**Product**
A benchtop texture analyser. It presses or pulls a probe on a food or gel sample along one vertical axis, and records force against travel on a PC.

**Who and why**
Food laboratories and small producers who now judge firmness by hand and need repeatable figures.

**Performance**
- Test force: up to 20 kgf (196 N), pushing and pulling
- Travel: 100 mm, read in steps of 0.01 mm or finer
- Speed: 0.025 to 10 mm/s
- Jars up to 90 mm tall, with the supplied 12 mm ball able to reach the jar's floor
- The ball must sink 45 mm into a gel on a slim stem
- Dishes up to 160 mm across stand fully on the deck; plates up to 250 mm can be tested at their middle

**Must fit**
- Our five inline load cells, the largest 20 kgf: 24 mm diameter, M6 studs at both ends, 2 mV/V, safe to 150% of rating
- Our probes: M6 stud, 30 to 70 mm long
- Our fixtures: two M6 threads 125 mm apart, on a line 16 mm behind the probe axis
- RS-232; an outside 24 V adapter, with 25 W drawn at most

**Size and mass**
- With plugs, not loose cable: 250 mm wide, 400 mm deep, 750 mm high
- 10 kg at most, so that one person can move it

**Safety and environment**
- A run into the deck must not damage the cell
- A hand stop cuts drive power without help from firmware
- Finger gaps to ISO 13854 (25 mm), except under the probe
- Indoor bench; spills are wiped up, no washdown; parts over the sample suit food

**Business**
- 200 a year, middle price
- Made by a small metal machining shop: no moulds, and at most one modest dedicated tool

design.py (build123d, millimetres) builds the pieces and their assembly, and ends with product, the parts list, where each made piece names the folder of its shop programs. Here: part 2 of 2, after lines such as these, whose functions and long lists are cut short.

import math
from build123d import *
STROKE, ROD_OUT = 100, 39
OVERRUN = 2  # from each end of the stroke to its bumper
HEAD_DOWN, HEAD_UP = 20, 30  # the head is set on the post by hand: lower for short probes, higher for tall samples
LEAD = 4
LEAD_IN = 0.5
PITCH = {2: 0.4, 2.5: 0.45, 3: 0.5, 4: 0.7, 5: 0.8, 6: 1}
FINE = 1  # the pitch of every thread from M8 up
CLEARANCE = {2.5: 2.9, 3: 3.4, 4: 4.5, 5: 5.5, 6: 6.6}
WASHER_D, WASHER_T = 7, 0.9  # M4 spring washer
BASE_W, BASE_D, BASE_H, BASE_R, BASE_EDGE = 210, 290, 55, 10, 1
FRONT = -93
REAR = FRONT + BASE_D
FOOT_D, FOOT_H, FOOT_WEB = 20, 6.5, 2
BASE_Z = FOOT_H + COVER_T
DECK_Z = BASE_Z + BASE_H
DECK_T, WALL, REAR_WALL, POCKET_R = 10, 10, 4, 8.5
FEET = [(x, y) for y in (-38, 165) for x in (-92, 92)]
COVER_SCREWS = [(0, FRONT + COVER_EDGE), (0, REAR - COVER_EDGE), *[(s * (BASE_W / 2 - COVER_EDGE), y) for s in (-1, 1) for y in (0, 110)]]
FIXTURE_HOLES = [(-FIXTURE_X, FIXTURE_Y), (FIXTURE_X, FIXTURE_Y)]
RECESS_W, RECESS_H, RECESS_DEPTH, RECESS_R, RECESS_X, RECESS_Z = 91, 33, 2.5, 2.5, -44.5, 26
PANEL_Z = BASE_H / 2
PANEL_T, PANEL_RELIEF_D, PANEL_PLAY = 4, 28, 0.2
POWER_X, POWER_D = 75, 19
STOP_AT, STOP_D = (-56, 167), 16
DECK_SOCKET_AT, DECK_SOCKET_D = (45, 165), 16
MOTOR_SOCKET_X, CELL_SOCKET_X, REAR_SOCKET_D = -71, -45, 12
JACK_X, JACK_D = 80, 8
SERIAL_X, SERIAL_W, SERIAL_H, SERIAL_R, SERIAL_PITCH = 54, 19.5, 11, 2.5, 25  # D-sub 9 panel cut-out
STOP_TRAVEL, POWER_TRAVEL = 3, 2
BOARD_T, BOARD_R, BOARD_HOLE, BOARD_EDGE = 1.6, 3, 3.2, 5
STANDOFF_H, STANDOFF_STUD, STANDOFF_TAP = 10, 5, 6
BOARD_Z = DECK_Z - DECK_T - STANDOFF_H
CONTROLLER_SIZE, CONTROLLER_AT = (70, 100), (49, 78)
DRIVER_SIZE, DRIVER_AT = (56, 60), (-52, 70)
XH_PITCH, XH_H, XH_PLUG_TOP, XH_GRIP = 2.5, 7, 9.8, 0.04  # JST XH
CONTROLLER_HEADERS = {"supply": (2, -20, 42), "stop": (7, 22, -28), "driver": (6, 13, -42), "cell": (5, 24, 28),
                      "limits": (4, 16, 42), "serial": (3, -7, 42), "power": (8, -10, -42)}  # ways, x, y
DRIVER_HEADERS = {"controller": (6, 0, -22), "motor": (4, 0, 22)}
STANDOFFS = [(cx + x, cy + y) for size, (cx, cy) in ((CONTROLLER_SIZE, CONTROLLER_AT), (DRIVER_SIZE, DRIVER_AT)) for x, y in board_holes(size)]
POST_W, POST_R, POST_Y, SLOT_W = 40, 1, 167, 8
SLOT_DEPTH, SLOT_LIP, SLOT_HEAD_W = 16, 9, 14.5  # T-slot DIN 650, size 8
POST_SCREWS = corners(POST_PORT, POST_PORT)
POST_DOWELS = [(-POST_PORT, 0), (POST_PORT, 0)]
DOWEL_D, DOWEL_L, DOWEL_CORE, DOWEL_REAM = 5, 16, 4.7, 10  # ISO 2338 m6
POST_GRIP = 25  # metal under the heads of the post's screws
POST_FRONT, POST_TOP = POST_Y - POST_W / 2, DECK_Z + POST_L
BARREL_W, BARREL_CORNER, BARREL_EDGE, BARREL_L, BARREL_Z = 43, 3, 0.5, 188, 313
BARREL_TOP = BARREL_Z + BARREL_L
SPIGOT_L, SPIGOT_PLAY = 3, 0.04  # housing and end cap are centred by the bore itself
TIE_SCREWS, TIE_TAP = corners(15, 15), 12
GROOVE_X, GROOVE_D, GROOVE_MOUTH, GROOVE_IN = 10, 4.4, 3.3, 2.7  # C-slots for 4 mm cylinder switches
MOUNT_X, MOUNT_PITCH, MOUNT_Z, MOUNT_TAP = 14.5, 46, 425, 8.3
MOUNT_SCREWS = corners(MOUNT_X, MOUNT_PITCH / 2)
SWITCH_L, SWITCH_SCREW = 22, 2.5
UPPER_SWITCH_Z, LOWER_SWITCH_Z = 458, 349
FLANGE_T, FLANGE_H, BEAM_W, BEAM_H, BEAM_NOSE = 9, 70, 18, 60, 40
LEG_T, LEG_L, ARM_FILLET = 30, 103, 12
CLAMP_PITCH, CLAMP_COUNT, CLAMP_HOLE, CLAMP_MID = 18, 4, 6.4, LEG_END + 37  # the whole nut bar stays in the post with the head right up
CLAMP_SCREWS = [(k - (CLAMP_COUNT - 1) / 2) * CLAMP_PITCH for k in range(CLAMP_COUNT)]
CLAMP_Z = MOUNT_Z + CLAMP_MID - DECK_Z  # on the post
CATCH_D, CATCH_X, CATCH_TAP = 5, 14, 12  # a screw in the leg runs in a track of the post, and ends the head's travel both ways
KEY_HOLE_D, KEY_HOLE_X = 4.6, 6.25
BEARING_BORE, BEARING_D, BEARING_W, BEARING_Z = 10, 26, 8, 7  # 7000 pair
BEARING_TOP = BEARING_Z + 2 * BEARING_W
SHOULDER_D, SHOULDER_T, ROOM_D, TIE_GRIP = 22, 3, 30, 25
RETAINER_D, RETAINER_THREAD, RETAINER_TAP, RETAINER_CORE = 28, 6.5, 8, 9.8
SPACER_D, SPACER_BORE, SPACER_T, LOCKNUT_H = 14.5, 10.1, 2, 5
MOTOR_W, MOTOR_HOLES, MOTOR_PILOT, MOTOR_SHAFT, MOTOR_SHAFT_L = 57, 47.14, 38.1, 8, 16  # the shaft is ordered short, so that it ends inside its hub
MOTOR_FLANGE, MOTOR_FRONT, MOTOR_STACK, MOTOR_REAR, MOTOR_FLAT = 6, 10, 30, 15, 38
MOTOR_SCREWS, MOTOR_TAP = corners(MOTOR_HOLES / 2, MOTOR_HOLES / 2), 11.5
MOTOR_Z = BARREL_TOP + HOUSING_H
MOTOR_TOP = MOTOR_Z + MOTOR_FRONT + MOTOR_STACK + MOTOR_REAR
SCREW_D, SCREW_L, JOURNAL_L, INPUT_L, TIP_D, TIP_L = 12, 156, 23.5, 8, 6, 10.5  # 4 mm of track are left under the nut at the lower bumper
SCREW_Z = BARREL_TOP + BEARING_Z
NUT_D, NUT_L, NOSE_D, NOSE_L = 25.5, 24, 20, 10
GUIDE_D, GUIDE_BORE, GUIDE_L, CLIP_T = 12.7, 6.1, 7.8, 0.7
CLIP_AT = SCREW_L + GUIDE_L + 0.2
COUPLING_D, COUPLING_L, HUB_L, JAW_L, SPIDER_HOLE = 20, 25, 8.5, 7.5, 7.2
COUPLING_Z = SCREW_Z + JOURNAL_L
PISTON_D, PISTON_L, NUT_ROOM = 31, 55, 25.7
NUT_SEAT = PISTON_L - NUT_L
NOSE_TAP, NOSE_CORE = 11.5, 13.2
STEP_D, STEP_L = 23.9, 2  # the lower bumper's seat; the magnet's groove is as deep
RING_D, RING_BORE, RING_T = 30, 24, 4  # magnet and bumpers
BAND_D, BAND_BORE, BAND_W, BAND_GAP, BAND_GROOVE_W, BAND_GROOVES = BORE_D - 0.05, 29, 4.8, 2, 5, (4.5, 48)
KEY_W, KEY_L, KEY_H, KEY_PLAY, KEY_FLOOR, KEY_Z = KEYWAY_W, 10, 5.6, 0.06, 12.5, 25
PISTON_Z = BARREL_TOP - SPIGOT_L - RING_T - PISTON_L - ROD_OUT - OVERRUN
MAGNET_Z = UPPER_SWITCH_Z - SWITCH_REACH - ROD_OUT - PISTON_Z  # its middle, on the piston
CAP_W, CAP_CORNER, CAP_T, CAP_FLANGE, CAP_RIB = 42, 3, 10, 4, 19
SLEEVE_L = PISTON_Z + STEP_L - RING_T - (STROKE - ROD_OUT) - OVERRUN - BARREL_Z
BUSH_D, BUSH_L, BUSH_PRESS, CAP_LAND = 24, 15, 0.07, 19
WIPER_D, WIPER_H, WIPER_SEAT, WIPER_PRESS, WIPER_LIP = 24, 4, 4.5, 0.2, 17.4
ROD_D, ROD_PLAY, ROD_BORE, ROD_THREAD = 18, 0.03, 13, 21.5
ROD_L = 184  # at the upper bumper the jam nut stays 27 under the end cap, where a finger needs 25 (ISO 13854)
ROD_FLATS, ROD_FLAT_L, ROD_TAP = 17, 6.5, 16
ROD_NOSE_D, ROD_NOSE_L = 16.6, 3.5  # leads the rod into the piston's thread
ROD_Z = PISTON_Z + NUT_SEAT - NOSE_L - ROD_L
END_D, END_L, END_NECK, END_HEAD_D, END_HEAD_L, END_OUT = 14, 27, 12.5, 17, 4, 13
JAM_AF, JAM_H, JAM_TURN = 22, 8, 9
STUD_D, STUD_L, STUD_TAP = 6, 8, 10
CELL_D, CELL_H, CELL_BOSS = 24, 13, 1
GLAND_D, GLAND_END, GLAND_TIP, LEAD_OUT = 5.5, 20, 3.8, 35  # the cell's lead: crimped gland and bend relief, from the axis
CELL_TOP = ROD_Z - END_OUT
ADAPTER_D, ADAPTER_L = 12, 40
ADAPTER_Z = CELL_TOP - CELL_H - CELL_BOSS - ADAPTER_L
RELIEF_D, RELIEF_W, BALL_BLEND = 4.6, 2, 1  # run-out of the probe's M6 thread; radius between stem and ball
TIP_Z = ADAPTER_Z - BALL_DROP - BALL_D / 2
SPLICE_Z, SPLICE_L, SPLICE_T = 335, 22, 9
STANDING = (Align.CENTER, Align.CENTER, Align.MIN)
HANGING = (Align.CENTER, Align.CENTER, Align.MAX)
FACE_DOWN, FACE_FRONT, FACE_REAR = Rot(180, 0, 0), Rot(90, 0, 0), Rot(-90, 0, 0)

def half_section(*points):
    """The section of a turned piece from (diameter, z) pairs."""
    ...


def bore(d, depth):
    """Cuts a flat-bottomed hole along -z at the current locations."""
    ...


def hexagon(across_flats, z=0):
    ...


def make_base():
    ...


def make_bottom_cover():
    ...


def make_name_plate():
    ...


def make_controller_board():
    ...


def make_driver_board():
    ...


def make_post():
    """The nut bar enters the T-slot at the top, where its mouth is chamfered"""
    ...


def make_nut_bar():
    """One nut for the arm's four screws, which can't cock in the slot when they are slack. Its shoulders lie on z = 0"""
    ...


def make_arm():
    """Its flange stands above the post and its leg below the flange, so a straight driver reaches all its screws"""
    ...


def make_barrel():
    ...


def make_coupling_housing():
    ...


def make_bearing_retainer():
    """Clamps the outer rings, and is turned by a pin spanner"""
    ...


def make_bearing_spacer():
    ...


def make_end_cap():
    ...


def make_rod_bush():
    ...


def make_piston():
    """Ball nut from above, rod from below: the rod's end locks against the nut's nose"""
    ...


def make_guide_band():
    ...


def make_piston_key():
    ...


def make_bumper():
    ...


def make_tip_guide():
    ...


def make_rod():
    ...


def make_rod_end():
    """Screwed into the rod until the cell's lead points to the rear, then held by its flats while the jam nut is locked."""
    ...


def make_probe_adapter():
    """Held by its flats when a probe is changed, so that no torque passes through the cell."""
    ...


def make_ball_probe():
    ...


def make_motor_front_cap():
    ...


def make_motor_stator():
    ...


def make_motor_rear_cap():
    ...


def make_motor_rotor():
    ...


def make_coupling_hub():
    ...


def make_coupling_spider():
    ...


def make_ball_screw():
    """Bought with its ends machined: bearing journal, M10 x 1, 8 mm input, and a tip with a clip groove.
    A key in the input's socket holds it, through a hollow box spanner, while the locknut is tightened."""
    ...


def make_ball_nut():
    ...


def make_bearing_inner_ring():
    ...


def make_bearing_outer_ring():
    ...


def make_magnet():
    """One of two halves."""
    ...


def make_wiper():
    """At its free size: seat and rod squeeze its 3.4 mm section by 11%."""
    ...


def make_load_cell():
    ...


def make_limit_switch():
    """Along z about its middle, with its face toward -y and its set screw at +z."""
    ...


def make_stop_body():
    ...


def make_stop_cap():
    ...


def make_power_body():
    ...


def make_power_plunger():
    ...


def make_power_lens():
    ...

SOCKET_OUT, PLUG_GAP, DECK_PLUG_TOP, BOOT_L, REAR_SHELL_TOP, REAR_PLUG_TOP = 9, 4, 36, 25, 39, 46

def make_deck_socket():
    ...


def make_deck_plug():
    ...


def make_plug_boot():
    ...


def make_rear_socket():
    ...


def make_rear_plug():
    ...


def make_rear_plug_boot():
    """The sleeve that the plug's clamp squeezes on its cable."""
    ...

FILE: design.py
def make_supply_jack():
    with BuildPart() as jack:
        revolve(half_section((0, -13), (6.5, -13), (6.5, -8), (JACK_D, -8), (JACK_D, 0), (10, 0), (10, 2), (5.7, 2), (5.7, -7), (2, -7), (2, 1), (0, 1)), Axis.Z)
    return jack.part


def make_serial_socket():
    with BuildPart() as socket:
        with BuildSketch():
            RectangleRounded(30.8, 12.5, 1)
            with GridLocations(SERIAL_PITCH, 0, 2, 1):
                Circle(1.6, mode=Mode.SUBTRACT)
        extrude(amount=1)
        with BuildSketch() as shell:
            Trapezoid(17.5, 8, 80)
            fillet(shell.vertices(), 2.4)
        extrude(amount=7)
        with BuildSketch():
            RectangleRounded(SERIAL_W - 1, SERIAL_H - 1, SERIAL_R)
        extrude(amount=-8)
        with Locations(*[(2.77 * (k - (n - 1) / 2), y, 7) for n, y in ((5, -1.42), (4, 1.42)) for k in range(n)]):
            bore(1.1, 5)
    return socket.part


def xh_width(ways):
    return (ways - 1) * XH_PITCH + 4.9


def make_header(ways):
    with BuildPart() as header:
        Box(xh_width(ways), 5.8, XH_H, align=STANDING)
        with Locations((0, 0, 2)):
            Box(xh_width(ways) - 1.6, 4.2, XH_H, align=STANDING, mode=Mode.SUBTRACT)
        with Locations((0, -2.5, 2)):  # key slot
            Box(1.6, 1, XH_H, align=STANDING, mode=Mode.SUBTRACT)
    return header.part


def make_header_plug(ways):
    with BuildPart() as plug:
        with Locations((0, 0, 2)):
            Box(xh_width(ways) - 1.6, 4.2 + XH_GRIP, XH_PLUG_TOP - 2, align=STANDING)
        with Locations((0, -2.3, 2)):  # key rib
            Box(1.4, 1, XH_PLUG_TOP - 2, align=STANDING)
        with Locations((0, 0, XH_PLUG_TOP)):
            Box(xh_width(ways), 4.2, 1, align=HANGING)
    return plug.part


def make_lead_splice():
    with BuildPart() as splice:
        Box(16, SPLICE_T, SPLICE_L, align=(Align.CENTER, Align.MIN, Align.MIN))
        fillet(splice.edges().filter_by(Axis.Z).group_by(Axis.Y)[-1], 3)
    return splice.part


def make_twist_tie():
    """A loop about a lead that runs along x, and its twisted tail."""
    with BuildPart() as tie:
        Torus(2.2, 0.9, rotation=(0, 90, 0))
        for start, end in (((0, 0, -2.2), (-1, 0, -9)), ((-1, 0, -8.5), (2, 0, -17))):
            way = Vector(end) - Vector(start)
            with Locations(Plane(start, z_dir=way)):
                Cylinder(0.8 if start[0] == 0 else 1.3, way.length, align=STANDING)
    return tie.part


def make_lead_marker():
    """A flag on a lead that runs along y."""
    with BuildPart() as marker:
        with BuildSketch(Plane.XZ):
            Circle(2)
            Rectangle(25, 0.6, align=(Align.MAX, Align.CENTER))
            Circle(1.5, mode=Mode.SUBTRACT)
        extrude(amount=3.5, both=True)
    return marker.part


# ---------------------------------------------------------------- bought: fasteners and fittings


def shank(d, length):
    return half_section((0, 0), (d, 0), (d, 0.12 * d - length), (0.76 * d, -length), (0, -length))


def make_cap_screw(d, length):
    head, key = {2.5: (4.5, 2), 3: (5.5, 2.5), 4: (7, 3), 5: (8.5, 4), 6: (10, 5)}[d]
    with BuildPart() as screw:
        Cylinder(head / 2, d, align=STANDING)
        chamfer(screw.edges().sort_by(Axis.Z)[-1], d / 10)
        revolve(shank(d, length), Axis.Z)
        extrude(hexagon(key, d), -0.55 * d, mode=Mode.SUBTRACT)
    return screw.part


def make_washer_screw(length):
    """An M4 cap screw with a captive spring washer, pressed flat; the origin is under the washer."""
    with BuildPart() as screw:
        with Locations((0, 0, WASHER_T)):
            add(make_cap_screw(4, length))
        revolve(half_section((0, 0), (WASHER_D, 0), (WASHER_D, WASHER_T - 0.2), (WASHER_D - 0.6, WASHER_T), (0, WASHER_T)), Axis.Z)
    return screw.part


def make_foot_screw():
    with BuildPart() as screw:
        revolve(half_section((0, 0), (7.6, 0), (7.6, 0.4), (6, 1.4), (3.4, 2.2), (0, 2.2)), Axis.Z)
        revolve(shank(4, 12), Axis.Z)
        extrude(hexagon(2.5, 2.2), -1.3, mode=Mode.SUBTRACT)
    return screw.part


def make_deck_screw():
    with BuildPart() as screw:
        revolve(half_section((0, 0), (13.44, 0), (6, -3.72), (6, -9.4), (4.8, -10), (0, -10)), Axis.Z)
        extrude(hexagon(4), -2.6, mode=Mode.SUBTRACT)
    return screw.part


def make_set_screw():
    with BuildPart() as screw:
        revolve(shank(2, 4), Axis.Z)
        extrude(hexagon(0.9), -1.2, mode=Mode.SUBTRACT)
    return screw.part


def make_nut(d, across_flats, height):
    corner = across_flats / math.cos(math.radians(30))
    edge = (corner - across_flats) / 2 * math.tan(math.radians(30))
    with BuildPart() as nut:
        extrude(hexagon(across_flats), height)
        revolve(half_section((d, 0), (across_flats - 0.2, 0), (corner + 0.2, edge + 0.1), (corner + 0.2, height - edge - 0.1), (across_flats - 0.2, height), (d, height)),
                Axis.Z, mode=Mode.INTERSECT)
    return nut.part


def make_standoff(height):
    with BuildPart() as standoff:
        extrude(hexagon(5), height)
        revolve(shank(3, STANDOFF_STUD), Axis.Z)
        with Locations((0, 0, height)):
            bore(3, 0.7 * height)
    return standoff.part


def make_dowel():
    with BuildPart() as dowel:
        Cylinder(DOWEL_D / 2, DOWEL_L, align=STANDING)
        chamfer(dowel.edges().filter_by(GeomType.CIRCLE), LEAD_IN)
    return dowel.part


def make_e_clip():
    with BuildPart() as clip:
        with BuildSketch():
            Circle(5.5)
            Circle(2.5, mode=Mode.SUBTRACT)
            Rectangle(6, 4.1, align=(Align.MIN, Align.CENTER), mode=Mode.SUBTRACT)
        extrude(amount=CLIP_T)
    return clip.part


def make_foot():
    with BuildPart() as foot:
        revolve(half_section((9, 0), (FOOT_D - 3, 0), (FOOT_D, FOOT_H), (CLEARANCE[4], FOOT_H), (CLEARANCE[4], FOOT_H - FOOT_WEB), (9, FOOT_H - FOOT_WEB)), Axis.Z)
    return foot.part


# ---------------------------------------------------------------- assembly

if __name__ == "__main__":
    controller = Pos(*CONTROLLER_AT, BOARD_Z) * Rot(0, 180, 0)
    driver = Pos(*DRIVER_AT, BOARD_Z) * Rot(0, 180, 0)
    headers = {name: (ways, board * Pos(x, y, BOARD_T)) for board, table in ((controller, CONTROLLER_HEADERS), (driver, DRIVER_HEADERS)) for name, (ways, x, y) in table.items()}
    with_ways = lambda n: [place for ways, place in headers.values() if ways == n]
    header, header_plug = ({n: make(n) for n in range(2, 9)} for make in (make_header, make_header_plug))
    on_rear = lambda x: Pos(x, REAR, BASE_Z + PANEL_Z) * FACE_REAR
    power = Pos(POWER_X, FRONT, BASE_Z + PANEL_Z) * FACE_FRONT
    stop, deck_socket = Pos(*STOP_AT, DECK_Z), Pos(*DECK_SOCKET_AT, DECK_Z)
    groove_y = GROOVE_IN - BARREL_W / 2
    switches = [Pos(-GROOVE_X, groove_y, UPPER_SWITCH_Z), Pos(GROOVE_X, groove_y, LOWER_SWITCH_Z) * Rot(0, 180, 0)]
    hubs = [Pos(0, 0, COUPLING_Z), Pos(0, 0, COUPLING_Z + COUPLING_L) * FACE_DOWN]
    piston = Pos(0, 0, PISTON_Z)
    tie_at, marker_at = (-26, -35, 385), (0, 48, CELL_TOP - CELL_H / 2 - 2)
    foot, dowel, standoff, jack_post = make_foot(), make_dowel(), make_standoff(STANDOFF_H), make_standoff(5)
    deck_screw, set_screw, limit_switch, hub = make_deck_screw(), make_set_screw(), make_limit_switch(), make_coupling_hub()
    inner_ring, outer_ring, band, key, bumper = make_bearing_inner_ring(), make_bearing_outer_ring(), make_guide_band(), make_piston_key(), make_bumper()
    foot_screw, magnet, rear_boot = make_foot_screw(), make_magnet(), make_rear_plug_boot()
    rear_socket, rear_plug, rear_nut = make_rear_socket(), make_rear_plug(), make_nut(REAR_SOCKET_D, 15, 2.5)
    screw = {size: make_cap_screw(*size) for size in ((2.5, 8), (3, 6), (3, 8), (4, 35), (5, 16), (5, 35), (6, 40), (6, 45))}
    end_cap_screw, motor_screw = make_washer_screw(12), make_washer_screw(16)

    assembly = Compound(children=[
        Pos(0, 0, BASE_Z) * make_base(),  # Base-1
        Pos(0, 0, FOOT_H) * make_bottom_cover(),  # Bottom cover-1
        *[Pos(x, y, FOOT_H) * FACE_DOWN * screw[3, 8] for x, y in COVER_SCREWS],  # Cover screw
        *[Pos(x, y) * foot for x, y in FEET],  # Foot
        *[Pos(x, y, FOOT_H - FOOT_WEB) * FACE_DOWN * foot_screw for x, y in FEET],  # Foot screw
        *[Pos(x, y, DECK_Z) * deck_screw for x, y in FIXTURE_HOLES],  # Deck screw
        Pos(RECESS_X, FRONT + RECESS_DEPTH, BASE_Z + RECESS_Z) * FACE_FRONT * make_name_plate(),  # Name plate-1
        power * make_power_body(),  # Power button body-1
        power * make_power_plunger(),  # Power button plunger-1
        power * make_power_lens(),  # Power button lens-1
        power * Pos(0, 0, -WALL - 3) * Rot(0, 0, 30) * make_nut(POWER_D, 22, 3),  # Power button nut-1
        stop * make_stop_body(),  # Stop button body-1
        stop * make_stop_cap(),  # Stop button cap-1
        stop * Pos(0, 0, -PANEL_T - 4) * make_nut(STOP_D, 19, 4),  # Stop button nut-1
        deck_socket * make_deck_socket(),  # Limit socket-1
        deck_socket * Rot(0, 0, 30) * make_nut(DECK_SOCKET_D, 19, 3),  # Limit socket nut-1
        deck_socket * make_deck_plug(),  # Limit plug-1
        deck_socket * Pos(0, 0, DECK_PLUG_TOP) * make_plug_boot(),  # Limit plug boot-1
        on_rear(MOTOR_SOCKET_X) * rear_socket,  # Motor socket-1
        on_rear(CELL_SOCKET_X) * rear_socket,  # Cell socket-1
        *[on_rear(x) * rear_nut for x in (MOTOR_SOCKET_X, CELL_SOCKET_X)],  # Rear socket nut
        on_rear(MOTOR_SOCKET_X) * rear_plug,  # Motor plug-1
        on_rear(CELL_SOCKET_X) * rear_plug,  # Cell plug-1
        on_rear(MOTOR_SOCKET_X) * Pos(0, 0, REAR_SHELL_TOP) * rear_boot,  # Motor plug boot-1
        on_rear(CELL_SOCKET_X) * Pos(0, 0, REAR_SHELL_TOP) * rear_boot,  # Cell plug boot-1
        on_rear(JACK_X) * make_supply_jack(),  # Supply jack-1
        on_rear(JACK_X) * Pos(0, 0, -REAR_WALL - 2.5) * make_nut(JACK_D, 11, 2.5),  # Supply jack nut-1
        on_rear(SERIAL_X) * make_serial_socket(),  # Serial socket-1
        *[on_rear(SERIAL_X + s * SERIAL_PITCH / 2) * Pos(0, 0, 1) * jack_post for s in (-1, 1)],  # Jack post
        *[Pos(x, y, DECK_Z - DECK_T) * FACE_DOWN * standoff for x, y in STANDOFFS],  # Standoff
        controller * make_controller_board(),  # Controller board-1
        driver * make_driver_board(),  # Driver board-1
        *[Pos(x, y, BOARD_Z - BOARD_T) * FACE_DOWN * screw[3, 6] for x, y in STANDOFFS],  # Board screw
        *[place * header[2] for place in with_ways(2)],  # Header 2 way
        *[place * header[3] for place in with_ways(3)],  # Header 3 way
        *[place * header[4] for place in with_ways(4)],  # Header 4 way
        *[place * header[5] for place in with_ways(5)],  # Header 5 way
        *[place * header[6] for place in with_ways(6)],  # Header 6 way
        *[place * header[7] for place in with_ways(7)],  # Header 7 way
        *[place * header[8] for place in with_ways(8)],  # Header 8 way
        *[place * header_plug[2] for place in with_ways(2)],  # Plug 2 way
        *[place * header_plug[3] for place in with_ways(3)],  # Plug 3 way
        *[place * header_plug[4] for place in with_ways(4)],  # Plug 4 way
        *[place * header_plug[5] for place in with_ways(5)],  # Plug 5 way
        *[place * header_plug[6] for place in with_ways(6)],  # Plug 6 way
        *[place * header_plug[7] for place in with_ways(7)],  # Plug 7 way
        *[place * header_plug[8] for place in with_ways(8)],  # Plug 8 way
        *[Pos(x, POST_Y + y, DECK_Z - DOWEL_L / 2) * dowel for x, y in POST_DOWELS],  # Post dowel
        Pos(0, POST_Y, DECK_Z) * make_post(),  # Post-1
        *[Pos(x, POST_Y + y, DECK_Z - POST_GRIP) * FACE_DOWN * screw[6, 40] for x, y in POST_SCREWS],  # Post screw
        Pos(0, BARREL_W / 2, MOUNT_Z) * make_arm(),  # Arm-1
        *[Pos(0, POST_FRONT - LEG_T, MOUNT_Z + CLAMP_MID + z) * FACE_FRONT * screw[6, 45] for z in CLAMP_SCREWS],  # Arm screw
        Pos(0, POST_FRONT + SLOT_LIP, MOUNT_Z + CLAMP_MID) * FACE_FRONT * Rot(0, 0, 90) * make_nut_bar(),  # Nut bar-1
        Pos(CATCH_X, POST_FRONT - LEG_T, MOUNT_Z + CLAMP_MID) * FACE_FRONT * screw[5, 35],  # Catch screw-1
        Pos(MOUNT_X, BARREL_W / 2 + FLANGE_T, MOUNT_Z) * FACE_FRONT * dowel,  # Barrel dowel-1
        *[Pos(x, BARREL_W / 2 + FLANGE_T, MOUNT_Z + z) * FACE_REAR * screw[5, 16] for x, z in MOUNT_SCREWS],  # Barrel screw
        Pos(0, 0, BARREL_Z) * make_barrel(),  # Barrel-1
        Pos(0, 0, BARREL_TOP) * make_coupling_housing(),  # Coupling housing-1
        *[Pos(x, y, BARREL_TOP + TIE_GRIP) * screw[4, 35] for x, y in TIE_SCREWS],  # Housing screw
        Pos(0, 0, BARREL_Z) * make_end_cap(),  # End cap-1
        *[Pos(x, y, BARREL_Z - CAP_FLANGE) * FACE_DOWN * end_cap_screw for x, y in TIE_SCREWS],  # End cap screw
        Pos(0, 0, BARREL_Z + SLEEVE_L - BUSH_L) * make_rod_bush(),  # Rod bush-1
        Pos(0, 0, BARREL_Z - CAP_T + WIPER_SEAT) * make_wiper(),  # Rod wiper-1
        *[place * limit_switch for place in switches],  # Limit switch
        *[place * Pos(0, GROOVE_D / 2 - 4.05, SWITCH_L / 2 - SWITCH_SCREW) * FACE_FRONT * set_screw for place in switches],  # Switch screw
        Pos(0, BARREL_W / 2, SPLICE_Z) * make_lead_splice(),  # Lead splice-1
        Pos(tie_at) * make_twist_tie(),  # Twist tie-1
        Pos(0, 0, MOTOR_Z) * make_motor_front_cap(),  # Motor front cap-1
        Pos(0, 0, MOTOR_Z + MOTOR_FRONT) * make_motor_stator(),  # Motor stator-1
        Pos(0, 0, MOTOR_TOP - MOTOR_REAR) * make_motor_rear_cap(),  # Motor rear cap-1
        Pos(0, 0, MOTOR_Z) * make_motor_rotor(),  # Motor rotor-1
        *[Pos(x, y, MOTOR_Z + MOTOR_FLANGE) * motor_screw for x, y in MOTOR_SCREWS],  # Motor screw
        *[place * hub for place in hubs],  # Coupling hub
        Pos(0, 0, COUPLING_Z + HUB_L) * make_coupling_spider(),  # Coupling spider-1
        *[place * Pos(KEY_HOLE_X, 2.5, HUB_L / 2) * FACE_REAR * screw[2.5, 8] for place in hubs],  # Coupling screw
        *[Pos(0, 0, SCREW_Z + k * BEARING_W) * outer_ring for k in range(2)],  # Bearing outer ring
        *[Pos(0, 0, SCREW_Z + k * BEARING_W) * inner_ring for k in range(2)],  # Bearing inner ring
        Pos(0, 0, BARREL_TOP - SPIGOT_L) * make_bearing_retainer(),  # Bearing retainer-1
        Pos(0, 0, BARREL_TOP + BEARING_TOP) * make_bearing_spacer(),  # Bearing spacer-1
        Pos(0, 0, BARREL_TOP + BEARING_TOP + SPACER_T) * make_nut(BEARING_BORE, 16, LOCKNUT_H),  # Locknut-1
        Pos(0, 0, SCREW_Z) * make_ball_screw(),  # Ball screw-1
        Pos(0, 0, SCREW_Z - SCREW_L - GUIDE_L - 0.1) * make_tip_guide(),  # Tip guide-1
        Pos(0, 0, SCREW_Z - CLIP_AT - CLIP_T) * make_e_clip(),  # Tip clip-1
        piston * Pos(0, 0, NUT_SEAT) * make_ball_nut(),  # Ball nut-1
        piston * make_piston(),  # Piston-1
        *[piston * Pos(0, 0, z + (BAND_GROOVE_W - BAND_W) / 2) * band for z in BAND_GROOVES],  # Guide band
        *[piston * Rot(0, 0, turn) * Pos(KEY_FLOOR, 0, KEY_Z) * Rot(0, 90, 0) * key for turn in (0, 180)],  # Piston key
        *[piston * Rot(0, 0, turn) * Pos(0, 0, MAGNET_Z) * magnet for turn in (0, 180)],  # Magnet
        *[piston * Pos(0, 0, z) * bumper for z in (STEP_L - RING_T, PISTON_L)],  # Bumper
        Pos(0, 0, ROD_Z) * Rot(0, 0, 15) * make_rod(),  # Rod-1
        Pos(0, 0, CELL_TOP) * make_rod_end(),  # Rod end-1
        Pos(0, 0, ROD_Z - JAM_H) * Rot(0, 0, 30 + JAM_TURN) * make_nut(END_D, JAM_AF, JAM_H),  # Jam nut-1
        Pos(0, 0, CELL_TOP) * make_load_cell(),  # Load cell-1
        Pos(marker_at) * Rot(0, -40, 0) * make_lead_marker(),  # Lead marker-1
        Pos(0, 0, ADAPTER_Z) * make_probe_adapter(),  # Probe adapter-1
        Pos(0, 0, ADAPTER_Z) * Rot(0, 0, -15) * make_ball_probe(),  # Ball probe-1
    ])

    # ------------------------------------------------------------ product

    def thread(male, d, z0, z1):
        return {"male": male, "d": d, "pitch": PITCH.get(d, FINE), "from": [0, 0, z0], "to": [0, 0, z1]}

    def made(name, material, finish, **more):
        return {name: {"folder": name.lower().replace(" ", "_"), "material": material, "finish": finish, **more}}

    def unit(name, material, finish, grams, *threads):
        return {"bought": name, "material": material, "finish": finish, "grams": grams, **({"threads": list(threads)} if threads else {})}

    def standard(name):
        return {"bought": name, "finish": "stainless steel"}

    def panel_nut(d, height, grams):
        return unit(f"panel nut M{d}x1", "brass", "nickel", grams, thread(False, d, 0, height))

    def copies(name, count):
        return [f"{name}-{k + 1}" for k in range(count)]

    def put(what, way=None, travel=None, **more):
        return {"put": [what] if isinstance(what, str) else what, **({"from": way, "travel": travel} if way else {}), **more}

    def cable(d, finish, start, points, end, moving=0, on="head"):
        """A cable that leaves along start and arrives along end; its first points may ride on the head or the rod."""
        ways = [Vector(start), *[(Vector(c) - Vector(b)).normalized() + (Vector(b) - Vector(a)).normalized() for a, b, c in zip(points, points[1:], points[2:])], Vector(end)]
        return {"d": d, "finish": finish,
                "through": [[on if k < moving else "frame", list(p), [round(v, 2) for v in w.normalized()]] for k, (p, w) in enumerate(zip(points, ways))]}

    def plug_end(name, drop=0):
        return tuple(round(v, 2) for v in (headers[name][1] * Pos(0, 0, XH_PLUG_TOP + drop)).position)

    UP, DOWN, TO_FRONT, TO_REAR, TO_LEFT, TO_RIGHT = [0, 0, 1], [0, 0, -1], [0, -1, 0], [0, 1, 0], [-1, 0, 0], [1, 0, 0]
    AL, PROFILE, FOOD_STEEL, ACETAL = "aluminium 6061-T6", "aluminium 6063-T6", "stainless steel 316", "acetal (POM)"
    SATIN = "anodised aluminium"
    MOTOR = "stepper motor NEMA 23, 57 x 55, shaft 8 x 16, 1.8 deg, 1.0 N m, 24 V 1.5 A"
    SCREW = "ball screw 12 x 4 C7, machined ends, nut with M20x1 nose"
    BEARING = "angular contact ball bearing 7000, 10 x 26 x 8, matched back to back"
    COUPLING = "jaw coupling 20 x 25, clamp hubs, bores 8 and 8"
    STOP = "emergency stop switch 16 mm, latching, twist release, 1 NC + 1 NO, 24 V 3 A"
    POWER = "push button switch 19 mm, latching, blue lamp, 24 V 5 A"
    DECK_PLUG = "cable plug GX16, 4 poles, with boot"
    REAR_POLES = {"Motor": 4, "Cell": 5}
    REAR_PLUGS = {name: f"cable plug GX12, {poles} poles, 5 A, with cable clamp and boot" for name, poles in REAR_POLES.items()}
    panel_z = BASE_Z + PANEL_Z
    socket_back = PANEL_T + 7
    cell_z = CELL_TOP - CELL_H / 2
    on_deck = DECK_Z - TIP_Z
    header_copy = {name: f"{ways} way-{[n for n in headers if headers[n][0] == ways].index(name) + 1}" for name, (ways, place) in headers.items()}

    product = {
        "name": "Rapid TA texture analyser",
        "yearly": 200,
        "pieces": {
            **made("Base", AL, SATIN),
            **made("Bottom cover", "steel DC01", "zinc steel"),
            **made("Name plate", "aluminium 5052-H32", "#a9abb4 paint"),
            **made("Controller board", "FR4", "green plastic"),
            **made("Driver board", "FR4", "green plastic"),
            **made("Post", AL, SATIN),
            **made("Arm", AL, SATIN),
            **made("Nut bar", "steel C45", "zinc steel"),
            **made("Barrel", PROFILE, SATIN),
            **made("Coupling housing", AL, SATIN, threads=[thread(False, RETAINER_D, -SPIGOT_L, RETAINER_TAP - SPIGOT_L)]),
            **made("Bearing retainer", AL, SATIN, threads=[thread(True, RETAINER_D, 0, RETAINER_THREAD)]),
            **made("Bearing spacer", "steel C45", "steel"),
            **made("End cap", AL, "#57534d anodised aluminium"),
            **made("Rod bush", "phosphor bronze", "bronze"),
            **made("Piston", AL, "aluminium", threads=[thread(False, ROD_D, 0, NUT_SEAT - NOSE_CORE), thread(False, NOSE_D, NUT_SEAT, NUT_SEAT - NOSE_TAP)]),
            **made("Guide band", ACETAL, "#e6dcae plastic", flexible=True),
            **made("Piston key", ACETAL, "white plastic"),
            **made("Bumper", "rubber NBR", "black rubber"),
            **made("Tip guide", ACETAL, "white plastic"),
            **made("Rod", "stainless steel 304", "stainless steel", threads=[thread(True, ROD_D, ROD_L - ROD_NOSE_L, ROD_L - ROD_THREAD), thread(False, END_D, 0, ROD_TAP)]),
            **made("Rod end", "stainless steel 303", "stainless steel", threads=[thread(True, END_D, END_L, END_HEAD_L + RELIEF_W), thread(False, STUD_D, 0, STUD_TAP)]),
            **made("Probe adapter", FOOD_STEEL, "stainless steel", threads=[thread(False, STUD_D, 0, STUD_TAP), thread(False, STUD_D, ADAPTER_L, ADAPTER_L - STUD_TAP)]),
            **made("Ball probe", FOOD_STEEL, "stainless steel", threads=[thread(True, STUD_D, STUD_L, RELIEF_W)]),
            "Motor front cap": unit(MOTOR, "aluminium", "aluminium", 65),
            "Motor stator": unit(MOTOR, "steel", "black paint", 370),
            "Motor rear cap": unit(MOTOR, "aluminium", "aluminium", 75),
            "Motor rotor": unit(MOTOR, "steel", "steel", 190),
            "Coupling hub": unit(COUPLING, "aluminium", "black anodised aluminium", 7, {"male": False, "d": 2.5, "pitch": PITCH[2.5], "from": [KEY_HOLE_X, -0.5, HUB_L / 2], "to": [KEY_HOLE_X, -7.5, HUB_L / 2]}),
            "Coupling spider": unit(COUPLING, "TPU", "red plastic", 1.5),
            "Ball screw": unit(SCREW, "steel", "steel", 135, thread(True, BEARING_BORE, JOURNAL_L, 2 * BEARING_W)),
            "Ball nut": unit(SCREW, "steel", "steel", 85, thread(True, NOSE_D, -NOSE_L, 0)),
            "Bearing outer ring": unit(BEARING, "steel", "steel", 13),
            "Bearing inner ring": unit(BEARING, "steel", "steel", 6),
            "Magnet": unit("bonded NdFeB magnet, half ring 30 x 24 x 4, axial", "NdFeB", "dark grey plastic", 3),
            "Rod wiper": unit("rod wiper 18 x 24 x 3/4, press-in", "rubber NBR", "black rubber", 1.5),
            "Load cell": unit("load cell, inline tension and compression, 20 kgf, 2 mV/V, 350 ohm, 5 V, M6 studs", "stainless steel", "stainless steel", 42,
                              thread(True, STUD_D, STUD_L, 0), thread(True, STUD_D, -CELL_H - CELL_BOSS - STUD_L, -CELL_H - CELL_BOSS)),
            "Jam nut": unit("thin nut DIN 936 M14x1", "stainless steel", "stainless steel", 17, thread(False, END_D, 0, JAM_H)),
            "Limit switch": unit("reed switch with lamp for a 4 mm C-slot, 24 V 5 to 40 mA", "PA6", "#dcdcd6 plastic", 1,
                                 {"male": False, "d": 2, "pitch": PITCH[2], "from": [0, -GROOVE_IN, SWITCH_L / 2 - SWITCH_SCREW], "to": [0, GROOVE_D / 2, SWITCH_L / 2 - SWITCH_SCREW]}),
            "Lead splice": unit("Y splice, moulded, two 2-core leads to one 4-core, self-adhesive", "PVC", "black plastic", 4),
            "Twist tie": {**unit("twist tie, coated wire", "PVC", "black plastic", 0.2), "flexible": True},
            "Lead marker": unit("cable marker tag", "PVC", "#3f62ad plastic", 0.2),
            "Stop button body": unit(STOP, "PA6", "#d9b526 plastic", 12, thread(True, STOP_D, -12, 0)),
            "Stop button cap": unit(STOP, "PC", "#b5312f plastic", 7),
            "Stop button nut": panel_nut(STOP_D, 4, 3.5),
            "Power button body": unit(POWER, "stainless steel", "stainless steel", 18, thread(True, POWER_D, -16, 0)),
            "Power button plunger": unit(POWER, "stainless steel", "stainless steel", 4),
            "Power button lens": unit(POWER, "PC", "#1c3a96 plastic", 0.2),
            "Power button nut": panel_nut(POWER_D, 3, 3.2),
            "Limit socket": unit("panel socket GX16, 4 poles", "zinc", "nickel", 9, thread(True, DECK_SOCKET_D, SOCKET_OUT, -PANEL_T)),
            "Limit socket nut": panel_nut(DECK_SOCKET_D, 3, 2.6),
            "Limit plug": unit(DECK_PLUG, "zinc", "nickel", 16, thread(False, DECK_SOCKET_D, PLUG_GAP, SOCKET_OUT)),
            "Limit plug boot": unit(DECK_PLUG, "rubber", "black rubber", 1.5),
            **{f"{name} socket": unit(f"panel socket GX12, {poles} poles, 5 A", "zinc", "nickel", 5, thread(True, REAR_SOCKET_D, SOCKET_OUT, -PANEL_T)) for name, poles in REAR_POLES.items()},
            **{f"{name} plug": unit(plug, "zinc", "nickel", 11, thread(False, REAR_SOCKET_D, PLUG_GAP, SOCKET_OUT)) for name, plug in REAR_PLUGS.items()},
            **{f"{name} plug boot": unit(plug, "PVC", "white plastic", 0.2) for name, plug in REAR_PLUGS.items()},
            "Rear socket nut": panel_nut(REAR_SOCKET_D, 2.5, 1.6),
            "Supply jack": {"bought": "JACK 5.5x2.1"},
            "Supply jack nut": panel_nut(JACK_D, 2.5, 1.1),
            "Serial socket": unit("D-sub 9 socket, solder cups", "steel", "nickel", 7),
            "Jack post": unit("D-sub jack post, stud M3 x 5, 4-40 inside", "brass", "nickel", 1, thread(True, 3, -STANDOFF_STUD, 0)),
            "Standoff": unit("hex standoff M3 x 10, male and female", "brass", "brass", 1.7, thread(True, 3, -STANDOFF_STUD, 0), thread(False, 3, STANDOFF_H, 0.3 * STANDOFF_H)),
            **{f"Header {n} way": unit(f"JST XH header B{n}B-XH-A, 3 A", "PA6", "white plastic", 0.15 * n) for n in header},
            **{f"Plug {n} way": unit(f"JST XH plug XHP-{n}, 3 A", "PA6", "#e8e4d4 plastic", 0.1 * n) for n in header},
            "Foot": unit("rubber foot 20 x 6.5 with steel washer, for M4", "rubber", "black rubber", 3),
            "Cover screw": standard("ISO4762 M3x8"),
            "Board screw": standard("ISO4762 M3x6"),
            "Foot screw": standard("ISO7380 M4x12"),
            "Deck screw": standard("ISO10642 M6x10"),
            **{f"{name} dowel": standard("ISO2338 5x16") for name in ("Post", "Barrel")},
            "Post screw": standard("ISO4762 M6x40"),
            "Arm screw": standard("ISO4762 M6x45"),
            "Catch screw": standard("ISO4762 M5x35"),
            "Barrel screw": standard("ISO4762 M5x16"),
            "Housing screw": standard("ISO4762 M4x35"),
            **{name: unit(f"socket cap screw M4x{length} with captive spring washer", "stainless steel", "stainless steel", grams, thread(True, 4, 0, WASHER_T - length))
               for name, length, grams in (("End cap screw", 12, 2.4), ("Motor screw", 16, 2.8))},
            "Coupling screw": {"bought": "ISO4762 M2.5x8"},
            "Switch screw": standard("ISO4026 M2x4"),
            "Locknut": {"bought": "ISO4035 M10x1"},
            "Tip clip": {"bought": "DIN6799 5"},
        },

        "bodies": {
            "frame": ["Base-1"],
            "head": ["Arm-1", *copies("Arm screw", 4), "Nut bar-1", "Catch screw-1", "Barrel dowel-1", *copies("Barrel screw", 4), "Barrel-1", "Coupling housing-1",
                     *copies("Housing screw", 4), "End cap-1", *copies("End cap screw", 4), "Rod bush-1", "Rod wiper-1", *copies("Limit switch", 2), *copies("Switch screw", 2),
                     "Lead splice-1", "Twist tie-1", "Motor front cap-1", "Motor stator-1", "Motor rear cap-1", *copies("Motor screw", 4), *copies("Bearing outer ring", 2),
                     "Bearing retainer-1"],
            "rod": ["Rod-1", "Piston-1", "Ball nut-1", *copies("Guide band", 2), *copies("Piston key", 2), *copies("Magnet", 2), *copies("Bumper", 2), "Rod end-1", "Jam nut-1",
                    "Load cell-1", "Lead marker-1", "Probe adapter-1", "Ball probe-1"],
            # The tip guide floats on its journal, and the bearings' balls go with their outer rings
            "screw": ["Ball screw-1", "Motor rotor-1", *copies("Coupling hub", 2), "Coupling spider-1", *copies("Coupling screw", 2), *copies("Bearing inner ring", 2),
                      "Bearing spacer-1", "Locknut-1", "Tip guide-1", "Tip clip-1"],
            "stop cap": ["Stop button cap-1"],
            "power plunger": ["Power button plunger-1", "Power button lens-1"],
        },
        "joins": [
            ["Name plate-1", "Base-1", "glue"], ["Lead splice-1", "Barrel-1", "glue"],
            *[[pin, "Base-1", "press"] for pin in copies("Post dowel", 2)], ["Barrel dowel-1", "Arm-1", "press"],
            ["Rod bush-1", "End cap-1", "press"], ["Rod wiper-1", "End cap-1", "press"],
            *[[ring, "Piston-1", "glue"] for ring in copies("Magnet", 2) + copies("Bumper", 2)],
            # Thread locker, on the threads that the drive's reversing torque would work loose
            ["Ball nut-1", "Piston-1", "glue"], ["Rod-1", "Piston-1", "glue"], ["Locknut-1", "Ball screw-1", "glue"], ["Bearing retainer-1", "Coupling housing-1", "glue"],
            # Thread locker too: the adapter goes on finger tight, and stays with its cell
            ["Probe adapter-1", "Load cell-1", "glue"],
            *[[band, "Piston-1", "snap"] for band in copies("Guide band", 2)],
            ["Coupling hub-1", "Ball screw-1", "clamp"], ["Coupling hub-2", "Motor rotor-1", "clamp"], ["Tip clip-1", "Ball screw-1", "snap"],
            *[[f"Header {copy}", "Controller board-1" if name in CONTROLLER_HEADERS else "Driver board-1", "solder"] for name, copy in header_copy.items()],
            *[[f"Plug {copy}", f"Header {copy}", "press"] for copy in header_copy.values()],  # contacts and friction ramps hold them
        ],
        "joints": [
            # Set with the rod retracted. Four M6 at 4 kN each hold 2.4 kN by friction, against the drive's 660 N.
            {"name": "height", "type": "slide", "on": "frame", "moves": "head", "at": [0, POST_FRONT, DECK_Z + CLAMP_Z], "axis": UP, "range": [-HEAD_DOWN, HEAD_UP],
             "holds_by": ["Nut bar-1", "Post-1"]},
            # The whole stroke is free with the head up. At the head's usual height the ball meets the deck at -36, where travel is zeroed.
            {"name": "z", "type": "slide", "on": "head", "moves": "rod", "at": [0, 0, BARREL_Z], "axis": UP, "range": [ROD_OUT - STROKE - OVERRUN, ROD_OUT + OVERRUN],
             "after": {"height": HEAD_UP}},
            {"name": "screw", "type": "hinge", "on": "head", "moves": "screw", "at": [0, 0, SCREW_Z + BEARING_W], "axis": UP},
            {"name": "stop", "type": "slide", "on": "frame", "moves": "stop cap", "at": [*STOP_AT, DECK_Z], "axis": DOWN, "range": [0, STOP_TRAVEL],
             "holds_by": ["Stop button body-1", "Stop button cap-1"]},
            {"name": "power", "type": "slide", "on": "frame", "moves": "power plunger", "at": [POWER_X, FRONT, panel_z], "axis": TO_REAR, "range": [0, POWER_TRAVEL],
             "holds_by": ["Power button body-1", "Power button plunger-1"]},
        ],
        "stops": [
            {"joint": "z", "at": ROD_OUT + OVERRUN, "between": ["Bumper-2", "Bearing retainer-1"]},
            {"joint": "z", "at": ROD_OUT - STROKE - OVERRUN, "between": ["Bumper-1", "End cap-1"]},
            *[{"joint": "height", "at": at, "between": ["Catch screw-1", "Post-1"]} for at in (-HEAD_DOWN, HEAD_UP)],
            *[{"joint": "stop", "at": at, "between": ["Stop button cap-1", "Stop button body-1"]} for at in (0, STOP_TRAVEL)],
            *[{"joint": "power", "at": at, "between": ["Power button plunger-1", "Power button body-1"]} for at in (0, POWER_TRAVEL)],
        ],
        "couples": [{"follows": "screw", "drive": "z", "ratio": -360 / LEAD, "between": ["Ball screw-1", "Ball nut-1"], "unit": True}],
        # At 1.08 A rms the motor holds 0.72 N m and gives about 0.55 at 150 rpm; less 0.05 of drag, the screw, at 85%, makes that 660 N.
        # Rated is under half of this, so that no step is lost. The cell never bears it: at 122% of whichever cell is fitted (240 N here), comparators on the
        # controller block the steps that would add load, without the firmware. One full step more, 0.02 mm on a frame of 900 N/mm, makes 258 N: 132%, where 150% is safe.
        # A broken core of the cell's lead, signal or excitation, blocks the steps both ways.
        "drives": [{"joint": "z", "by": ["Motor stator-1", "Motor rotor-1"], "rated": 300, "peak": 600, "speed": 10, "brake": False}],
        "tools": [{"on": "Ball probe-1", "at": [0, 0, TIP_Z], "payload_kg": 20}],
        # Rails: 24 V 2.5 A from an outside adapter, through the supply jack, the controller's 1.25 A fuse and series diode, and the power button.
        #        VM, 24 V 1 A: that rail through the stop button's closed contact, to the driver alone, which takes it in through a 1.5 ohm inrush resistor.
        #        5 V 0.5 A from the controller's step-down module: bridge excitation. 3.3 V from a regulator on each board: logic.
        # Motor: driver's TMC2226, 1.5 A peak a phase; motor lead, rear GX12 (4 poles), wrapped cable.
        # Load cell: controller's AD7190, overload trip and lead monitor; cell lead, rear GX12 (5 poles), shielded cable.
        # Limit switches: two controller inputs, fed 6 mA from 24 V; limit lead, deck GX16, wrapped cable, splice, grey leads.
        # Stop button: its closed contact cuts VM, its open one is a controller input; stop lead.
        # PC: controller's SN65C3232, 460,800 baud; serial lead, D-sub 9. There is no brake, encoder or fan.
        "cables": [
            cable(5.5, "black rubber", TO_REAR, [(0, MOTOR_W / 2 + 4, MOTOR_TOP - MOTOR_REAR / 2), (0, 54, 590), (7, 54, 515), (26, 55, 453), (49, 68, 401), (58, 77, 352), (49, 85, 311),
                                                 (28, 91, 295), (-23, 108, 268), (-40, 130, 236), (-55, 175, 171), (-66, 227, 100), (-69, 268, 62), (-70, 264, 42),
                                                 (MOTOR_SOCKET_X, REAR + REAR_PLUG_TOP, panel_z)], TO_FRONT, moving=9),
            cable(3, "black rubber", TO_REAR, [(0, LEAD_OUT, cell_z), marker_at, (-24, 75, 199), (-58, 105, 174), (-75, 130, 141), (-89, 165, 92), (-85, 187, 70), (-68, 220, 67),
                                               (-81, 241, 64), (-111, 246, 49), (-154, 252, 22), (-182, 220, 16), (-202, 182, 12), (-228, 174, 7), (-250, 200, 2), (-255, 243, 2),
                                               (-226, 275, 4), (-189, 294, 5), (-143, 297, 9), (-96, 284, 32), (-64, 283, 35), (-47, 266, 36),
                                               (CELL_SOCKET_X, REAR + REAR_PLUG_TOP, panel_z)], TO_FRONT, moving=2, on="rod"),
            # The limit cable hangs in a belly behind the barrel, which pays out as the head is raised
            cable(5, "black rubber", DOWN, [(0, BARREL_W / 2 + SPLICE_T / 2, SPLICE_Z), (-5, 28, 308), (-15, 34, 284), (-15, 52, 269), (-2, 72, 269), (11, 93, 267), (19, 115, 246),
                                            (27, 138, 211), (39, 158, 170), (*DECK_SOCKET_AT, DECK_Z + DECK_PLUG_TOP + BOOT_L)], DOWN, moving=7),
            cable(2.6, "light grey rubber", DOWN, [(-GROOVE_X, groove_y, UPPER_SWITCH_Z - SWITCH_L / 2), (-10, -21, 435), (-13, -27, 422), (-21, -32, 405), (-30, -35, 391), (-42, -30, 376),
                                                   (-53, -15, 362), (-45, 2, 361), (-33, 15, 372), (-22, 27, 381), (-5, 28, 374), (2, 26, SPLICE_Z + SPLICE_L)], DOWN, moving=math.inf),
            cable(2.6, "light grey rubber", UP, [(GROOVE_X, groove_y, LOWER_SWITCH_Z + SWITCH_L / 2), (9, -23, 369), (2, -29, 379), (-9, -33, 384), tie_at, (-35, -33, 382), (-45, -26, 371),
                                                 (-52, -12, 358), (-45, 5, 358), (-33, 19, 368), (-22, 28, 376), (-9, 28, 371), (-3, 26, SPLICE_Z + SPLICE_L)], DOWN, moving=math.inf),
            # Inside the base
            cable(3, "red rubber", TO_FRONT, [(JACK_X, REAR - 13, panel_z), (76, 162, 26), (70, 136, 18), plug_end("supply")], UP),
            cable(3, "grey rubber", TO_FRONT, [(SERIAL_X, REAR - 8, panel_z), (56, 167, 25), (56, 136, 18), plug_end("serial")], UP),
            cable(3, "grey rubber", DOWN, [(*DECK_SOCKET_AT, DECK_Z - socket_back), (43, 158, 28), (35, 135, 18), plug_end("limits")], UP),
            cable(3.5, "red rubber", TO_REAR, [(POWER_X, FRONT + 33, panel_z), (70, -25, 25), (60, 19, 17), plug_end("power")], UP),
            cable(3.5, "yellow rubber", DOWN, [(*STOP_AT, DECK_Z - 31), (-54, 152, 16), (-28, 110, 13), (-1, 68, 13), (14, 54, 16), plug_end("stop")], UP),
            cable(3, "black rubber", TO_FRONT, [(CELL_SOCKET_X, REAR - socket_back, panel_z), (-41, 165, 33), (-36, 135, 26), (-13, 116, 20), (10, 109, 18), plug_end("cell")], UP),
            cable(4, "black rubber", TO_FRONT, [(MOTOR_SOCKET_X, REAR - socket_back, panel_z), (-72, 160, 30), (-64, 128, 20), (-56, 107, 17), plug_end("motor")], UP),
            cable(4, "grey rubber", DOWN, [plug_end("driver"), (20, 36, 16), (-8, 38, 15), (-36, 44, 16), plug_end("controller")], UP),
        ],
        "order": [
            put("Base-1"),
            put("Name plate-1", TO_FRONT, 10),
            put(copies("Deck screw", 2), UP, 15),
            put(["Power button body-1", "Power button plunger-1", "Power button lens-1"], TO_FRONT, 40),
            put("Power button nut-1", path=[[0, 26, 0], [0, 0, -50]]),
            put(["Stop button body-1", "Stop button cap-1"], UP, 40),
            put("Stop button nut-1", DOWN, 60),
            put("Limit socket-1", DOWN, 70),
            put("Limit socket nut-1", UP, 15),
            put(["Motor socket-1", "Cell socket-1"], path=[[0, -14, 0], [0, 0, -45]]),
            put(copies("Rear socket nut", 2), TO_REAR, 15),
            put(["Supply jack-1", "Serial socket-1"], TO_REAR, 20),
            put("Supply jack nut-1", path=[[0, -12, 0], [0, 0, -40]]),
            put(copies("Jack post", 2), TO_REAR, 15),
            put(copies("Standoff", 8), DOWN, 60),
            *[step for board, table in (("Controller", CONTROLLER_HEADERS), ("Driver", DRIVER_HEADERS)) for step in (
                {"group": board.lower(), "steps": [put(f"{board} board-1"), put([f"Header {header_copy[name]}" for name in table], DOWN, 10)]},
                put(f"@{board.lower()}", DOWN, 45))],
            put(copies("Board screw", 8), DOWN, 45),
            put([f"Plug {copy}" for copy in header_copy.values()], DOWN, 40),
            put(copies("Post dowel", 2), UP, 15),
            put("Post-1", UP, 15),
            put(copies("Post screw", 4), DOWN, 75),
            put("Bottom cover-1", DOWN, 10),
            put(copies("Cover screw", 6), DOWN, 12),
            put(copies("Foot", 4), DOWN, 10),
            put(copies("Foot screw", 4), DOWN, 20),
            # The nut bar is started on its screws, runs down the slot with the arm, and is then drawn tight
            {"group": "arm", "steps": [put("Arm-1"), put("Barrel dowel-1", TO_FRONT, 15), put(copies("Arm screw", 4), TO_FRONT, 50), put("Nut bar-1", TO_REAR, 15)]},
            put("@arm", UP, 110),
            put("Catch screw-1", TO_FRONT, 40),
            {"group": "piston", "steps": [
                put("Piston-1"),
                put("Guide band-1", DOWN, 20),
                put("Guide band-2", UP, 15),
                put("Magnet-1", TO_FRONT, 20),
                put("Magnet-2", TO_REAR, 20),
                put("Bumper-1", DOWN, 10),
                put(["Ball screw-1", "Ball nut-1"], UP, 120),
                put("Bumper-2", UP, 115),
                put("Tip guide-1", DOWN, 15),
                put("Tip clip-1", TO_LEFT, 15),
                put("Rod-1", DOWN, 90),
            ]},
            {"group": "cap", "steps": [put("End cap-1"), put("Rod bush-1", UP, 30), put("Rod wiper-1", DOWN, 20)]},
            # The hubs go in with their screws loose, and are clamped on their shafts through the key holes
            {"group": "lower hub", "steps": [put("Coupling hub-1"), put("Coupling screw-1", TO_REAR, 15)]},
            {"group": "upper hub", "steps": [put("Coupling hub-2"), put("Coupling screw-2", TO_FRONT, 15)]},
            {"group": "cylinder", "steps": [
                put("Coupling housing-1"),
                put(["Bearing outer ring-2", "Bearing inner ring-2"], DOWN, 35),
                put(["Bearing outer ring-1", "Bearing inner ring-1"], DOWN, 25),
                put("Bearing retainer-1", DOWN, 15),
                put("@piston", DOWN, 50),
                put("Bearing spacer-1", UP, 45),
                put("Locknut-1", UP, 45),
                put("@lower hub", UP, 40),
                put("Coupling spider-1", UP, 30),
                put("@upper hub", UP, 30),
                put("Piston key-1", TO_RIGHT, 10),
                put("Piston key-2", TO_LEFT, 10),
                put("Barrel-1", DOWN, 275),
                put(copies("Housing screw", 4), UP, 80),
                put("@cap", DOWN, 115),
                put(copies("End cap screw", 4), DOWN, 20),
                put(["Motor front cap-1", "Motor stator-1", "Motor rear cap-1", "Motor rotor-1"], UP, 30),
                put(copies("Motor screw", 4), UP, 70),
            ]},
            put("@cylinder", TO_FRONT, 10),
            put(copies("Barrel screw", 4), TO_REAR, 25),
            put("Limit switch-1", path=[[0, 0, BARREL_Z + SWITCH_L / 2 + 1 - UPPER_SWITCH_Z], [0, -10, 0]]),
            put("Limit switch-2", path=[[0, 0, BARREL_TOP - SWITCH_L / 2 - 1 - LOWER_SWITCH_Z], [0, -10, 0]]),
            put(copies("Switch screw", 2), TO_FRONT, 10),
            put("Lead splice-1", TO_REAR, 10),
            put("Twist tie-1", in_place="tied"),
            {"group": "rod end", "steps": [put("Rod end-1"), put("Jam nut-1", UP, 25)]},
            put("@rod end", DOWN, 20),
            put("Load cell-1", DOWN, 12),
            put("Lead marker-1", TO_LEFT, 10),
            put("Probe adapter-1", DOWN, 12),
            put("Ball probe-1", DOWN, 12),
            put(["Limit plug-1", "Limit plug boot-1"], UP, 15),
            *[put([f"{name} plug-1", f"{name} plug boot-1"], TO_REAR, 15) for name in REAR_PLUGS],
        ],
        "show": [
            {"move": {"power": POWER_TRAVEL}, "seconds": 0.3},
            {"move": {"z": on_deck}, "seconds": 0.9},
            {"move": {"z": ROD_OUT}, "seconds": 1.3},
            {"move": {"z": on_deck + 20}, "seconds": 1},
            {"move": {"z": on_deck + 5}, "seconds": 0.8, "steady": True},
            {"move": {"z": on_deck + 20}, "seconds": 0.5},
            {"move": {"z": on_deck + 5}, "seconds": 0.8, "steady": True},
            {"move": {"z": 0}, "seconds": 0.7},
        ],
        "spec": {
            "size": [BASE_W, BASE_D, 550], "grams": 8200, "volts": 24, "watts": 25,
            "loads": [*[{"on": "Ball probe-1", "newtons": 196, "way": way, "at": [0, 0, TIP_Z]} for way in (UP, DOWN)], {"on": "Base-1", "newtons": 196, "way": DOWN, "at": [0, 0, DECK_Z]}],
        },
    }
